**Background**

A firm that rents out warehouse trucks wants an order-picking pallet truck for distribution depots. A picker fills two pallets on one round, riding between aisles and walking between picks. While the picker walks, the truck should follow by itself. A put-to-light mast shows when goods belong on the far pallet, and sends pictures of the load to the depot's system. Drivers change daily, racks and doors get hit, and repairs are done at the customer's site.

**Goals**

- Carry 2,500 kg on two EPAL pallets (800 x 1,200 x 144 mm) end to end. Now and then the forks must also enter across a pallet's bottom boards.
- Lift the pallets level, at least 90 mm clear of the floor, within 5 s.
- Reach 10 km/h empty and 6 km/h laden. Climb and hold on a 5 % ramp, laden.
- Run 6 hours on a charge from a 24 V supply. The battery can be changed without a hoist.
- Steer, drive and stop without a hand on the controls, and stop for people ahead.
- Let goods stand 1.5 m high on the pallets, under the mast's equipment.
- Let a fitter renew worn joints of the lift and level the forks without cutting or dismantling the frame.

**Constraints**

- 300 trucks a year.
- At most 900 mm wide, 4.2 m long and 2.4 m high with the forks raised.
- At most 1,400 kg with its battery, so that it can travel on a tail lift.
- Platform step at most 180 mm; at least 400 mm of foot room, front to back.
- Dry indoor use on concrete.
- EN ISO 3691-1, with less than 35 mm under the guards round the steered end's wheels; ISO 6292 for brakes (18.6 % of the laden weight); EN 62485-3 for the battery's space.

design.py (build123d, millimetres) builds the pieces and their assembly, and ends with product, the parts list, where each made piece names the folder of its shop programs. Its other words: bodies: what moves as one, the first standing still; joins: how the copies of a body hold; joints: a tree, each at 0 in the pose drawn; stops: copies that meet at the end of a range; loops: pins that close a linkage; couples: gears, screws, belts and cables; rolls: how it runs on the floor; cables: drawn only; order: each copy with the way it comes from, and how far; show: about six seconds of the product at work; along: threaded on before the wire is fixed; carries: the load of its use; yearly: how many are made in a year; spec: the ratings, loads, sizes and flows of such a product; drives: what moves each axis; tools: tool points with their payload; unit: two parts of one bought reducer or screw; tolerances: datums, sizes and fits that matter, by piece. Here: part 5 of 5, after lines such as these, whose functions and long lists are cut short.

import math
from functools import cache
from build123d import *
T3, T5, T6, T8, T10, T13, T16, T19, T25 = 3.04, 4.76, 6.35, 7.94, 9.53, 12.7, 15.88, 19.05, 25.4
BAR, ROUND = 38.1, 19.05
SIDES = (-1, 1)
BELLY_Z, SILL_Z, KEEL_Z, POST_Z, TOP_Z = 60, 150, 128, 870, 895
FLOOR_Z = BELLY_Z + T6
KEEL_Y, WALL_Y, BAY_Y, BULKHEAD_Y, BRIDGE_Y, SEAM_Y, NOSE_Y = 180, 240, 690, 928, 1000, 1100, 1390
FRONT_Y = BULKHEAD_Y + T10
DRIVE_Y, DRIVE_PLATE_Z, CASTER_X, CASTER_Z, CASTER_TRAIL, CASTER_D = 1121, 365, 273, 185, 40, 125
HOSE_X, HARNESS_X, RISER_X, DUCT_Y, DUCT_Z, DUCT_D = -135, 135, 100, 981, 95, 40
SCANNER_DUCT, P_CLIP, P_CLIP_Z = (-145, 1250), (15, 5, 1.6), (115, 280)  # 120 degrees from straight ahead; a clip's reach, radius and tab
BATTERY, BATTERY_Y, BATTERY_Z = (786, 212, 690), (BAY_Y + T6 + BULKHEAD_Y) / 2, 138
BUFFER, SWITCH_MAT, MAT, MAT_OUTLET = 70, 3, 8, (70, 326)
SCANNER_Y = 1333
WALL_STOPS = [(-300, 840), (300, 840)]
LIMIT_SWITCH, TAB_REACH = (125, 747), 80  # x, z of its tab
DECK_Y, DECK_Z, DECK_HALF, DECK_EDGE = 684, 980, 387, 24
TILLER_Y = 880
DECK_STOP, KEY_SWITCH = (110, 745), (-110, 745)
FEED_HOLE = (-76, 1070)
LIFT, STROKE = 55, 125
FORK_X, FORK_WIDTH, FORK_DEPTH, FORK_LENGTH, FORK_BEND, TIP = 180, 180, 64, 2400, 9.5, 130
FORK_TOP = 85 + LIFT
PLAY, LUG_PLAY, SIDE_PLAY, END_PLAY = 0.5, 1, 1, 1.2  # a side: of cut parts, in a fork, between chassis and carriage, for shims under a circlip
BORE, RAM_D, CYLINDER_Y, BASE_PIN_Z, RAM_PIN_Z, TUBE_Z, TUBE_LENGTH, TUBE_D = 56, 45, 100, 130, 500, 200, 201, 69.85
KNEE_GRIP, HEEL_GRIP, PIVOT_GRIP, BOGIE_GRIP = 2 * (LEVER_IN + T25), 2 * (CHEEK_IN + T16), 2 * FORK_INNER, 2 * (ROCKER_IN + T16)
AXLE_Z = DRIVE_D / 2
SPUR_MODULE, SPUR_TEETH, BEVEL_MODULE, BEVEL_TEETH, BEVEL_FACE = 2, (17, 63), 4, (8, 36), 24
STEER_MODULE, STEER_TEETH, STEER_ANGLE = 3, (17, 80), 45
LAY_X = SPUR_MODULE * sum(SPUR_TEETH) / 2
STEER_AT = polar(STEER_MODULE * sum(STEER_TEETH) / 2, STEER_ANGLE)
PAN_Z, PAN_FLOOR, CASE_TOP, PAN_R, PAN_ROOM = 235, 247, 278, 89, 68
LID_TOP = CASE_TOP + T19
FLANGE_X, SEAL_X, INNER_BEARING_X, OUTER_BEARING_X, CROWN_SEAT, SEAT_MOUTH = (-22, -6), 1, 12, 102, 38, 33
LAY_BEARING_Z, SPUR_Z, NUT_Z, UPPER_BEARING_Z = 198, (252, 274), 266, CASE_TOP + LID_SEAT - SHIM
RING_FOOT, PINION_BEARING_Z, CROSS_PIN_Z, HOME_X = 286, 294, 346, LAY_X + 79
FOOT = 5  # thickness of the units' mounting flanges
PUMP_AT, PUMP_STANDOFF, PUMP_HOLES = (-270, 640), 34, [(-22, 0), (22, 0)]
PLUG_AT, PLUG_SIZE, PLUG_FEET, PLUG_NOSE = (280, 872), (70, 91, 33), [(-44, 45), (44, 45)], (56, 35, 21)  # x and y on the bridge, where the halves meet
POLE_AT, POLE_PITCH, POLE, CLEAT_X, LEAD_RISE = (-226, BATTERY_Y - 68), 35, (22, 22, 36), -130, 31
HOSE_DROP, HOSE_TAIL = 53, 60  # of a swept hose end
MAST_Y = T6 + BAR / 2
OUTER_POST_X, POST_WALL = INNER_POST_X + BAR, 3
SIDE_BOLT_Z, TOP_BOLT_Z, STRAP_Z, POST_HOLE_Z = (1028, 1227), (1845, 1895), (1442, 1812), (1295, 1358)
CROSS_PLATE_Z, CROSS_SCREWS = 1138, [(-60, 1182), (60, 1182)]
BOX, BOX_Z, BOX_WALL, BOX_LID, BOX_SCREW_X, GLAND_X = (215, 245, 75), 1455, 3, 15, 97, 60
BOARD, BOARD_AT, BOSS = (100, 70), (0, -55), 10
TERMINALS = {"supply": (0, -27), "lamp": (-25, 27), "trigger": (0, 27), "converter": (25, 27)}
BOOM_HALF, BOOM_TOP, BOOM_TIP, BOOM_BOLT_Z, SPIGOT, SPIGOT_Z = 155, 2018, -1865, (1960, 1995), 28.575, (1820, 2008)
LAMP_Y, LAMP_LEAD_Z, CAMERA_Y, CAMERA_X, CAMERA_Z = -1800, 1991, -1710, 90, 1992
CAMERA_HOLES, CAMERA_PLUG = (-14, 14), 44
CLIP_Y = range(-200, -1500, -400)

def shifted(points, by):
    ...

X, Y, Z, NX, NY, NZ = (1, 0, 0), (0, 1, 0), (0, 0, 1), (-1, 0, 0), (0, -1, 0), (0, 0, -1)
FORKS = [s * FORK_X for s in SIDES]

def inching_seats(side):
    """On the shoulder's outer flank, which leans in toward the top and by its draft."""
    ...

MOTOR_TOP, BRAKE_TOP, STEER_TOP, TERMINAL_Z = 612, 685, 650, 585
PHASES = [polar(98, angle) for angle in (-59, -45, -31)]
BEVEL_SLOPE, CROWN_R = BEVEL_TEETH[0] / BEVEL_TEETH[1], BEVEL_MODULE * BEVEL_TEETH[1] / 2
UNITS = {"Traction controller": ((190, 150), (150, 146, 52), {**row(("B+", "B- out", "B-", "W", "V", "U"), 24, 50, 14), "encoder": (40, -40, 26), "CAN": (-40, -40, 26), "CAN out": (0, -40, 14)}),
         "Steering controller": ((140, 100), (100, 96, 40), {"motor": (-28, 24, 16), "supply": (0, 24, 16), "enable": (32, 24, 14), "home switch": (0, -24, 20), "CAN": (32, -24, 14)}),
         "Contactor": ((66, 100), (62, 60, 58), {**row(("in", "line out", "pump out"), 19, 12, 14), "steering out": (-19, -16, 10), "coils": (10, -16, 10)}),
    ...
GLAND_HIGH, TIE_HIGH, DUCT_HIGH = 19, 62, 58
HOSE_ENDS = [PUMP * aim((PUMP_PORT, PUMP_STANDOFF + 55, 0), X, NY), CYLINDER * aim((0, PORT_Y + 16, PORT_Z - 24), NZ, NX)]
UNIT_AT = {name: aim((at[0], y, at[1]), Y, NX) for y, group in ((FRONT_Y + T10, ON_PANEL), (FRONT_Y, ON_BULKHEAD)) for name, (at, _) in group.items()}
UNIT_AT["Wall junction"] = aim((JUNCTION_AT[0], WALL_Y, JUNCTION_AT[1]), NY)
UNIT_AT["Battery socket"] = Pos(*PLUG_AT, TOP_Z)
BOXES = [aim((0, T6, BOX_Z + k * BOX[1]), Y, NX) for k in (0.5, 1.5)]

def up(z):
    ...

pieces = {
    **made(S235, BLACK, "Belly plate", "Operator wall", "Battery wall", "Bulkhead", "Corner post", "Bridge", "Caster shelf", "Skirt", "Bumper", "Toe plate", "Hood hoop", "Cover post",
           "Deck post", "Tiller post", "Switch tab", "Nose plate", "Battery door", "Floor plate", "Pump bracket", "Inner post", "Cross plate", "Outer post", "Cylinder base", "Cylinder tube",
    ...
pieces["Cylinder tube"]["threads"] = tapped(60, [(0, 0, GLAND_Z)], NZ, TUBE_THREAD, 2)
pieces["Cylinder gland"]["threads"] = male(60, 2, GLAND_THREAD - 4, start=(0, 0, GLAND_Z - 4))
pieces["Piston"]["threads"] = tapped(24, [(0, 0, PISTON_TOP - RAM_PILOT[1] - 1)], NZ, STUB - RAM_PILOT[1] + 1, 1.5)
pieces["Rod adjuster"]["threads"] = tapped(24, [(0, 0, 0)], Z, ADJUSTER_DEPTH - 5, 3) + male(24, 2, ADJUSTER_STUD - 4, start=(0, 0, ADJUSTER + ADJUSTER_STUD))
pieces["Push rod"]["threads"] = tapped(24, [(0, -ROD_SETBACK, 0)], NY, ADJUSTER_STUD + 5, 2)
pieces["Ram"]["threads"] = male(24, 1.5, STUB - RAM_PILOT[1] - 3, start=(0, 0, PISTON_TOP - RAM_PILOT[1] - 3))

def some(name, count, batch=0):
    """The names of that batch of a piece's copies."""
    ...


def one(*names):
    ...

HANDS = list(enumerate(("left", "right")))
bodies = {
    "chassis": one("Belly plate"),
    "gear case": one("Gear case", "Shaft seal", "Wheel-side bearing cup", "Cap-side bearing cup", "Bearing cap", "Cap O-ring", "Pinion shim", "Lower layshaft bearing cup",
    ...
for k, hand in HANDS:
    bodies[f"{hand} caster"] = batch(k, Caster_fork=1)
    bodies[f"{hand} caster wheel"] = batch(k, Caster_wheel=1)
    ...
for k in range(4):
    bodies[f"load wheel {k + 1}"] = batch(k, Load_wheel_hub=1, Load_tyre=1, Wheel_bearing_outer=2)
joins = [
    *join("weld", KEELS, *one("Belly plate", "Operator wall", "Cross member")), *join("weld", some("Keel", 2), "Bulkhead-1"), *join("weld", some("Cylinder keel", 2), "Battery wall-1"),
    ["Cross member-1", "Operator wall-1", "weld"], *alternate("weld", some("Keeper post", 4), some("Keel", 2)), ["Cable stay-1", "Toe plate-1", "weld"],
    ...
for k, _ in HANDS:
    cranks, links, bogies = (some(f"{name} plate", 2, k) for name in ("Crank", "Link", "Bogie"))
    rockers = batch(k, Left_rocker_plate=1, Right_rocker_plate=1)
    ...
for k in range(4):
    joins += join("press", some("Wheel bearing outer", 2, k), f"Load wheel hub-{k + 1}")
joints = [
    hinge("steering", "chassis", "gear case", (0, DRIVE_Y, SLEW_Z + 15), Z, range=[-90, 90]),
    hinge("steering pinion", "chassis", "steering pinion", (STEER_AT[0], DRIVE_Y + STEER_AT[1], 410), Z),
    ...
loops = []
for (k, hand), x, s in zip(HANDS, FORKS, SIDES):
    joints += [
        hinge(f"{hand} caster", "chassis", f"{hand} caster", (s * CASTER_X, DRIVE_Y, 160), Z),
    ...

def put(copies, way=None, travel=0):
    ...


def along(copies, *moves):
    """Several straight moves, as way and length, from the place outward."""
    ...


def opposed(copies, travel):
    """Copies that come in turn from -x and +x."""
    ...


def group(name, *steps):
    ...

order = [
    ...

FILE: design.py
    put(one("Tiller base", "Tiller handle", "Tiller display"), Z, 400), *[along(some("Tiller screw", 2, k), (Z, 30), (way, 400)) for k, way in enumerate((NX, X))],
    put("Hood-1", Y, 400), put(some("Cover washer", 4, 3), Y, 60), put(some("Cover screw", 4, 3), Y, 60),
    # mast
    group("boxes", put("Lower box-1"), put("Upper box-1", Z, 60), along(some("Box tie", 2), (Z, 30), (Y, 80)), along(some("Box tie nut", 2), (NZ, 20), (Y, 80)),
          put(some("Cable gland", 2), NZ, 40), put(some("Cable gland", 5)[2:], Z, 40),
          along(some("Gland nut", 2), (Z, 10), (Y, 90)), along(some("Gland nut", 5)[2:], (NZ, 10), (Y, 90)), put(one("Lamp driver board", "Converter", "Computer"), Y, 120),
          put(some("Board screw", 4) + some("Module screw", 6), Y, 120), put(some("Box lid", 2)[0], Y, 40), put(some("Box lid", 2)[1], Y, 40), put(some("Box lid screw", 8), Y, 60)),
    group("boom", put("Boom-1"), put(["Camera bracket-1", *some("Cable clip", 4)], NZ, 100), along("Grommet-5", (Y, 15), (NZ, 100)),
          put(some("Bracket bolt", 2), Z, 40), put(some("Bracket nut", 2), NZ, 100), along(some("Camera", 2), (NY, 15), (NZ, 100)),
          along(some("Camera screw", 4), (Y, 15), (NZ, 100)), along(some("Camera plug", 2), (Y, 15), (NZ, 100)), put(one("Line lamp", "Lamp lens"), NZ, 120), put("Lamp nut-1", Z, 40),
          put(some("Lens screw", 4), NZ, 40)),
    *[group(f"{hand} spigot", put(f"Boom spigot-{k + 1}"), put(f"Boom arm-{k + 1}", NY, 30)) for k, hand in HANDS],
    group("mast", put("Cross plate-1"), *opposed(some("Inner post", 2), 60), put("Cable clamp-1", Y, 40), put(some("Clamp screw", 2), NY, 60), *opposed(some("Outer post", 2), 60),
          put(some("Post sleeve", 2), NX, 60), put(some("Post sleeve", 2, 1), X, 60), put(some("Rivet nut", 4), NY, 30),
          put(some("Post bolt", 2), NX, 90), put(some("Post bolt", 2, 1), X, 90), along(some("Grommet", 2), (X, 20), (Y, 60)), along(some("Grommet", 2, 1), (NX, 20), (Y, 60)),
          put(some("Strap", 2), NY, 40), put(some("Strap washer", 4), NY, 40), put(some("Strap bolt", 4), NY, 80), put("@boxes", Y, 120), put(some("Box screw", 4), NY, 40),
          put("@left spigot", Z, 200), put("@right spigot", Z, 200), put(some("Spigot washer", 4), NY, 40), put(some("Spigot bolt, thread lock", 4), NY, 60),
          put("@boom", Z, 120), put(some("Boom screw, thread lock", 3), NX, 60), put(some("Boom screw, thread lock", 3, 1), X, 60)),
    put("@mast", Z, 700), put(some("Plate washer", 4), NY, 60), put(some("Plate screw", 4), NY, 60),
    put("Pallet-1", NY, 2500), put("Pallet-2", NY, 1300), put("Carton-1", X, 400),
]


# ---------------------------------------------------------------- wiring and hose
def cable(d, finish, corners, *on):
    """A run through corners that are rounded to four diameters; on: the body of each corner, the last for all the rest."""
    points, on = [Vector(*c) for c in corners], [*on] or ["chassis"]
    on += on[-1:] * len(points)
    runs = [b - a for a, b in zip(points, points[1:])]
    room = [run.length * (0.9 if k in (0, len(runs) - 1) else 0.48) for k, run in enumerate(runs)]
    through = [(on[0], points[0], runs[0])]
    for k in range(1, len(runs)):
        back = min(room[k - 1], room[k], 4 * d * max(math.tan(math.radians(runs[k - 1].get_angle(runs[k])) / 2), 0.5))
        through += [(on[k], points[k] - runs[k - 1].normalized() * back, runs[k - 1]), (on[k], points[k] + runs[k].normalized() * back, runs[k])]
    through.append((on[len(runs)], points[-1], runs[-1]))
    return {"d": d, "finish": finish, "through": [[body, [round(v, 2) for v in p], [round(v, 3) for v in way.normalized()]] for body, p, way in through]}


def lead(name, terminal, y):
    """From a unit's terminal straight out to the plane at y."""
    _, case, terminals = UNITS[name]
    tip = (UNIT_AT[name] * Pos(*terminals[terminal][:2], FOOT + case[2] + 10)).position
    return [tuple(tip), (tip.X, y, tip.Z)]


def link(d, finish, y, start, end, *between):
    return cable(d, finish, [*lead(*start, y), *between, *reversed(lead(*end, y))])


def in_box(k, x, y, z):
    return tuple((BOXES[k] * Pos(x, y, z)).position)


def board_lead(name, pole=0):
    x, y = shifted([TERMINALS[name]], BOARD_AT)[0]
    return [in_box(0, x + 2.54 * pole, y + math.copysign(out, TERMINALS[name][1]), BOSS + 5) for out in (3, 22)]


PLUS, MINUS, PHASE, SIGNAL = "red rubber", "black rubber", "orange rubber", "grey rubber"
TRAC, STEER, SAFETY, FUSES, CONTACTOR, JUNCTION = "Traction controller", "Steering controller", "Safety controller", "Fuse block", "Contactor", "Wall junction"
PUMP_Y, STEER_Y, PLUG_Z = FRONT_Y + PUMP_STANDOFF + 55, DRIVE_Y + STEER_AT[1], TOP_Z + FOOT + 10
PLUS_X, MINUS_X, PLUG_ENDS = *[PLUG_AT[0] + s * POLE_PITCH / 2 for s in SIDES], [PLUG_AT[1] + s * PLUG_SIZE[1] for s in SIDES]
PUMP_POLES = [(PUMP_AT[0] + 25 * s, PUMP_Y + 20) for s in SIDES]
CLAMP_Y, CLAMP_Z, GLAND_Y, POST_FACE = T6 + BAR - 2, CROSS_SCREWS[0][1], T6 + GLAND_HIGH, OUTER_POST_X - BAR / 2
HOSE_TOP, HOSE_END = [tuple((at * Pos(0, HOSE_TAIL, HOSE_DROP)).position) for at in HOSE_ENDS]


def battery_lead(s, finish):
    """From a pole through the cleat, in a loose bow on the cells, and up through the bridge's hatch to the plug. The bow pays out when the plug is drawn to a charger's."""
    pole, plug_x, z, apart = POLE_AT[1] - s * POLE_PITCH / 2, PLUG_AT[0] + s * POLE_PITCH / 2, BATTERY_Z + BATTERY[2] + LEAD_RISE, 9 * s
    left, right, far, near = -11 + apart, 101 - apart, 881 - apart, 726 - apart
    return cable(13, finish, [(POLE_AT[0] + POLE[0] / 2, pole, z), (left, pole, z), (left, far, z), (right, far, z), (right, near, z), (plug_x - 65, near, z),
                              (plug_x, near, PLUG_Z), (plug_x, PLUG_ENDS[0], PLUG_Z)], *["chassis"] * 6, "battery plug")


def rear_run(x, port):
    """Down through the drive plate, under battery and platform, and up to the junction box."""
    riser = x - HARNESS_X + RISER_X
    return [(x, DUCT_Y, 430), (x, DUCT_Y, DUCT_Z), (x, 600, DUCT_Z), (riser, 400, DUCT_Z), (riser, 160, DUCT_Z), (riser, 160, 450), *reversed(lead(JUNCTION, port, 160))]


def mast_feed(s, finish, port, *loop):
    """One pole of the mast's supply: a slack loop to the carriage, through a post, and a sleeved bow up into the lower box."""
    x = FEED_HOLE[0] + 3 * s
    splice, sleeve_end = (s * (OUTER_POST_X + 6), MAST_Y, sum(POST_HOLE_Z) / 2), (-s * GLAND_X, GLAND_Y, BOX_Z + 9)
    return [cable(4, finish, [*lead(JUNCTION, port, 170), (x, 150, 860), (x, 150, FEED_HOLE[1]), (x, 45, FEED_HOLE[1]), *loop, (loop[-1][0], CLAMP_Y, CLAMP_Z + 40),
                              (s * 85, CLAMP_Y, 1282), (s * 112, MAST_Y, POST_HOLE_Z[0]), (splice[0], MAST_Y, POST_HOLE_Z[0]), splice], *["chassis"] * 6, "carriage"),
            cable(6, MINUS, [splice, (splice[0], MAST_Y, POST_HOLE_Z[1]), (s * (POST_FACE - 18), MAST_Y, POST_HOLE_Z[1]), (s * 95, MAST_Y + 4 * s, 1333 + 6 * s), (s * 45, MAST_Y + 4 * s, 1328 + 8 * s),
                             (-s * 5, MAST_Y + 4 * s, 1341 + 3 * s), (-s * 42, MAST_Y, 1372), (-s * GLAND_X, GLAND_Y, 1410), sleeve_end], "carriage"),
            cable(3, finish, [sleeve_end, (-s * GLAND_X, GLAND_Y, BOX_Z + 22), *reversed(board_lead("supply", s))], "carriage")]


def boom_run(s):
    """Out of the upper box and along the boom's clips, to a camera or the lamp."""
    under, end, z = BOOM_TOP - T3 - 4.5, *((CAMERA_Y + CAMERA_PLUG, CAMERA_Z) if s else (LAMP_Y + 39, LAMP_LEAD_Z))
    return [(s * GLAND_X, GLAND_Y, under - 6), (s * 8, CLIP_Y[0] + 60, under), (s * 8, CLIP_Y[-1] - 30, under),
            (s * CAMERA_X, CAMERA_Y + 100, z), (s * CAMERA_X, end, z)]


# Rails, all from the 24 V 420 Ah battery through its plug. The 11 and 13 mm leads, the red 6 mm one and the mast's feeds are single cores; each other cable carries both poles:
#   power, 250 A fuse, 50 mm2, 250 A line contactor, which feeds all three drives:
#     traction controller (250 A from the battery, held to 80 A while the pump runs) -> three phases of the traction motor (300 A peak, 35 mm2) and its encoder
#     pump contactor -> 160 A fuse -> pump motor (150 A, 35 mm2)
#     30 A fuse -> steering controller -> steering motor with its encoder; home switch
#   control, 10 A fuse, key switch: safety controller -> contactor coils, steering enable, brake, lowering valve, horn, scanner, tiller, CAN to both controllers,
#     and through the wall junction the floor and lift limit switches and the inching buttons.
#     The three stop buttons, the scanner and the key each drop the contactors, the steering enable and the brake.
#   mast, 10 A fuse, the key switch's second pole: lamp driver board -> lamp (0.75 A) and converter -> computer -> two cameras; the computer's relay contact fires the lamp
cables = [
    battery_lead(-1, PLUS), battery_lead(1, MINUS),
    cable(13, PLUS, [(PLUS_X, PLUG_ENDS[1], PLUG_Z), (PLUS_X, 1045, PLUG_Z), *reversed(lead(FUSES, "battery", 1045))]),
    cable(13, MINUS, [(MINUS_X, PLUG_ENDS[1], PLUG_Z), (MINUS_X, 1105, PLUG_Z), (MINUS_X, 1105, 680), *reversed(lead(TRAC, "B-", 1105))]),
    link(13, PLUS, 1090, (FUSES, "main out"), (CONTACTOR, "in")), link(13, PLUS, 1070, (CONTACTOR, "line out"), (TRAC, "B+")),
    link(11, PLUS, 1084, (CONTACTOR, "pump out"), (FUSES, "pump in")), link(11, MINUS, 1135, (TRAC, "B- out"), (FUSES, "minus")),
    *[cable(11, finish, [*lead(FUSES, start, y), (pole[0] + 90, y, z), (*pole, z), (*pole, PUMP_AT[1] + 205)])
      for finish, start, y, z, pole in ((PLUS, "pump out", 1150, 900, PUMP_POLES[1]), (MINUS, "pump minus", 1175, 925, PUMP_POLES[0]))],
    *[cable(11, PHASE, [*lead(TRAC, phase, 1062 + 18 * k), *[(x, DRIVE_Y + y, TERMINAL_Z + rise) for rise in (80, 0)]]) for k, (phase, (x, y)) in enumerate(zip("UVW", PHASES))],
    cable(6, SIGNAL, [*lead(TRAC, "encoder", DRIVE_Y), (110, DRIVE_Y, BRAKE_TOP + 15), (40, DRIVE_Y, BRAKE_TOP + 15)]),  # and motor temperature
    cable(6, SIGNAL, [*lead(TRAC, "CAN", 1045), (200, 1045, 440), (100, 1000, 440), (-98, 1000, 440), (-98, 1035, 560), *reversed(lead(SAFETY, "CAN", 1035))]),
    link(6, SIGNAL, 1040, (STEER, "CAN"), (TRAC, "CAN out"), (235, 1040, 640)),
    link(6, PLUS, 1045, (CONTACTOR, "steering out"), (FUSES, "steering in")), link(9, MINUS, 1040, (FUSES, "steering out"), (STEER, "supply")),
    link(5, SIGNAL, 1028, (SAFETY, "steering enable"), (STEER, "enable"), (210, 1028, 762)),
    cable(9, PHASE, [*lead(STEER, "motor", STEER_Y), (STEER_AT[0], STEER_Y, 729), (STEER_AT[0], STEER_Y, STEER_TOP + 12)]),
    cable(4, SIGNAL, [*lead(STEER, "home switch", 1050), (325, 1050, 655), (325, 1050, 440), (HOME_X, DRIVE_Y, 440), (HOME_X, DRIVE_Y, LID_TOP + 100)]),
    link(6, MINUS, 1062, (FUSES, "control"), (SAFETY, "supply"), (240, 1062, 778), (-70, 1062, 790)),
    cable(7, SIGNAL, [*lead(FUSES, "key", 1100), (323, 1100, 945), (KEY_SWITCH[0], 1100, 945), (KEY_SWITCH[0], 1000, 912), (*KEY_SWITCH, 912), (*KEY_SWITCH, DECK_Z - 40)]),
    cable(5, SIGNAL, [*lead(SAFETY, "brake", 1018), (0, 1018, 660), (0, DRIVE_Y - 82.5, 660)]),
    link(5, SIGNAL, 1022, (SAFETY, "horn"), ("Horn", "supply")), link(5, SIGNAL, 1045, (SAFETY, "contactors"), (CONTACTOR, "coils"), (90, 1045, 710)),
    cable(5, SIGNAL, [*lead(SAFETY, "valve", 1150), (PUMP_AT[0] - 20, 1150, PUMP_AT[1]), (PUMP_AT[0] - 20, PUMP_Y + 95, PUMP_AT[1])]),
    cable(6, SIGNAL, [*lead(SAFETY, "scanner", 1170), (*SCANNER_DUCT, 460), (*SCANNER_DUCT, 75), (-100, SCANNER_Y, 75), (-50, SCANNER_Y, 75)]),
    *[cable(d, SIGNAL, [*lead(SAFETY, port, y), (x, y, z), (x, at, z), (x, at, end)])
      for d, port, y, x, at, z, end in ((7, "tiller", 1128, 0, TILLER_Y, 935, DECK_Z + PLAY), (5, "deck stop", 1085, *DECK_STOP, 912, DECK_Z - 40))],
    cable(9, SIGNAL, [*lead(SAFETY, "junction", 1050), (-112, 1050, 520), (-56, 990, 490), (HARNESS_X - 8, DUCT_Y, 500), *rear_run(HARNESS_X - 8, "controls")]),
    cable(7, MINUS, [*lead(FUSES, "mast", 1025), (350, 1025, 460), (200, 1025, 455), *rear_run(HARNESS_X + 2, "mast in")]),
    cable(4, SIGNAL, [*lead(JUNCTION, "floor switch", 145), (RISER_X, 145, 450), (RISER_X, 145, DUCT_Z - 12), (RISER_X, 285, DUCT_Z - 12),
                      (*MAT_OUTLET, DUCT_Z - 12), (*MAT_OUTLET, FLOOR_Z + BUFFER + T5 - 12)]),
    cable(4, SIGNAL, [*lead(JUNCTION, "limit switch", WALL_Y - TAB_REACH), (68, WALL_Y - TAB_REACH, LIMIT_SWITCH[1]), (FORK_X - KNEE_GRIP / 2 - 49, WALL_Y - TAB_REACH, LIMIT_SWITCH[1])]),
    *[cable(5, SIGNAL, [*lead(JUNCTION, f"{hand} stop", y), (x / 10 + 35, y, z), (x, y, z), (x, WALL_Y + T6 - 40, z)]) for (_, hand), (x, z), y in zip(HANDS, WALL_STOPS, (182, 148))],
    *[cable(4, SIGNAL, [*lead(JUNCTION, f"{hand} inching", 160), (20 * s + 35, 134, 810), (280 * s, 134, 810), *[tuple((at * up(z)).position) for z in (-95, -39.2)]])
      for (_, hand), s in zip(HANDS, SIDES) for at in inching_seats(s)],
    *mast_feed(1, "blue rubber", "mast minus", (-66, 10, 1066), (-40, 10, 1062), (-12, 10, 1110), (-12, CLAMP_Y, 1122)),
    *mast_feed(-1, PLUS, "mast plus", (-50, 22, 1130), (-12, 22, 1152), (14, 17, 1124), (22, CLAMP_Y, 1124)),
    cable(5, MINUS, [*board_lead("converter"), in_box(0, TERMINALS["converter"][0], 22, BOSS + 10)], "carriage"),
    cable(5, MINUS, [in_box(0, 0, 78, BOSS + 14), in_box(0, 0, 98, BOSS + 14), in_box(0, 0, 105, DUCT_HIGH - 6), in_box(1, 0, -95, DUCT_HIGH - 6), in_box(1, 0, -80, 30), in_box(1, 0, -58, 30)], "carriage"),
    cable(4, SIGNAL, [*board_lead("trigger"), in_box(0, 6, 5, DUCT_HIGH), in_box(1, 6, -85, DUCT_HIGH), in_box(1, 30, -76, 30), in_box(1, 30, -58, 30)], "carriage"),
    cable(5, MINUS, [*board_lead("lamp"), in_box(0, -6, 5, DUCT_HIGH + 3), in_box(1, -6, 70, DUCT_HIGH + 3), in_box(1, 0, 85, GLAND_HIGH), *boom_run(0)], "carriage"),
    *[cable(5, MINUS, [(s * GLAND_X, GLAND_Y, BOX_Z + 1.5 * BOX[1] + 58), *boom_run(s)], "carriage") for s in SIDES],
    cable(12, MINUS, [HOSE_TOP, (HOSE_X, PUMP_Y, 530), (HOSE_X, DUCT_Y, 430), (HOSE_X, DUCT_Y, DUCT_Z), (HOSE_X, 870, DUCT_Z), (0, 760, DUCT_Z), (0, 330, DUCT_Z), HOSE_END],
          *["chassis"] * 7, "cylinder"),  # compact DN 6 hose, 350 bar, least radius 45
]


def lifting(stroke, tilt):
    return {"move": {"lift": stroke, "left bogie": tilt, "right bogie": tilt}, "seconds": 0.3, "steady": True}


product = {
    "name": "Autonomous order-picking pallet truck",
    "yearly": 300,
    "pieces": pieces,
    "bodies": bodies,
    "joins": joins,
    "joints": joints,
    "loops": loops,
    "couples": [
        {"follows": "steering pinion", "drive": "steering", "ratio": -STEER_TEETH[1] / STEER_TEETH[0], "between": ["Steering pinion-1", "Ring gear-1"]},
        {"follows": "layshaft", "drive": "traction", "ratio": 1 / BEVEL_SLOPE, "between": ["Bevel pinion-1", "Crown wheel-1"], "unit": True},
        {"follows": "traction rotor", "drive": "layshaft", "ratio": -SPUR_TEETH[1] / SPUR_TEETH[0], "between": ["Motor pinion-1", "Spur gear-1"]},
    ],
    "stops": [{"joint": "lift", "at": -LIFT, "between": ["Piston-1", "Cylinder base-1"]}, {"joint": "lift", "at": STROKE - LIFT, "between": ["Piston-1", "Cylinder gland-1"]},
              {"joint": "battery plug", "at": 0, "between": one("Battery plug", "Battery socket")}],
    "drives": [
        {"joint": "traction", "by": ["Traction motor stator-1", "Traction motor rotor-1"], "rated": 130, "peak": 410, "speed": 1380, "brake": True, "with": "steering"},
        {"joint": "steering", "by": ["Steering gearmotor-1", "Steering gearmotor shaft-1"], "rated": 200, "peak": 400, "speed": 80},
        {"joint": "lift", "by": ["Cylinder tube-1", "Piston-1"], "rated": 34000, "peak": 39000, "speed": 36, "brake": True},  # 140 and 160 bar; the brake is the pack's check valve
    ],
    "tools": [{"on": fork, "at": [x, -1200, FORK_TOP], "payload_kg": 1250} for fork, x in zip(some("Fork", 2), FORKS)],
    "carries": [{"on": some("Fork", 2), "newtons": 24500}, {"on": ["Mat-1"], "newtons": 1200}],
    "rolls": {"along": list(Y), "driven_by": "traction",
              "wheels": [["traction", "Drive tyre-1"], *[[f"{hand} caster wheel", f"Caster wheel-{k + 1}"] for k, hand in HANDS], *[[f"load wheel {k}", f"Load tyre-{k}"] for k in range(1, 5)]]},
    "tolerances": {
        "Gear case": {"general": "ISO 2768-mK", "datums": [[-79, 8, CASE_TOP], [LAY_X, 0, LAY_BEARING_Z + 7]],
                      "features": [{"at": [LAY_X, 0, LAY_BEARING_Z + 7], "size": "H7"}, {"at": [INNER_BEARING_X + 9, 0, AXLE_Z], "size": "H7", "position": 0.05}]},
    },
    "order": order,
    "cables": cables,
    "show": [
        lifting(-20, 9.6), lifting(-40, 18.8), {"move": {"traction": 360}, "seconds": 1.2}, lifting(-20, 9.6), lifting(0, 0), lifting(25, -12.9), lifting(50, -27.8), lifting(70, -42.6),
        {"move": {"traction": -360}, "seconds": 1.8}, {"light": True, "seconds": 0.6},
        {"move": {"steering": 60, "tiller": 40}, "seconds": 0.8}, {"move": {"steering": -45, "tiller": -30}, "seconds": 1.2},
    ],
    "spec": {"size": [790, 3790, None], "volts": 24, "watts": 1200, "run_hours": 6, "use": "vehicle, indoor",
             "grams": 1165000,
             "loads": [{"in": "Cylinder tube-1", "bar": 160}],
             "flows": [{"of": "oil", "bar": 160, "in": [HOSE_END[0], HOSE_END[1] - 2, HOSE_END[2]], "out": [0, CYLINDER_Y, TUBE_Z + 15], "bore": 5}]},
}
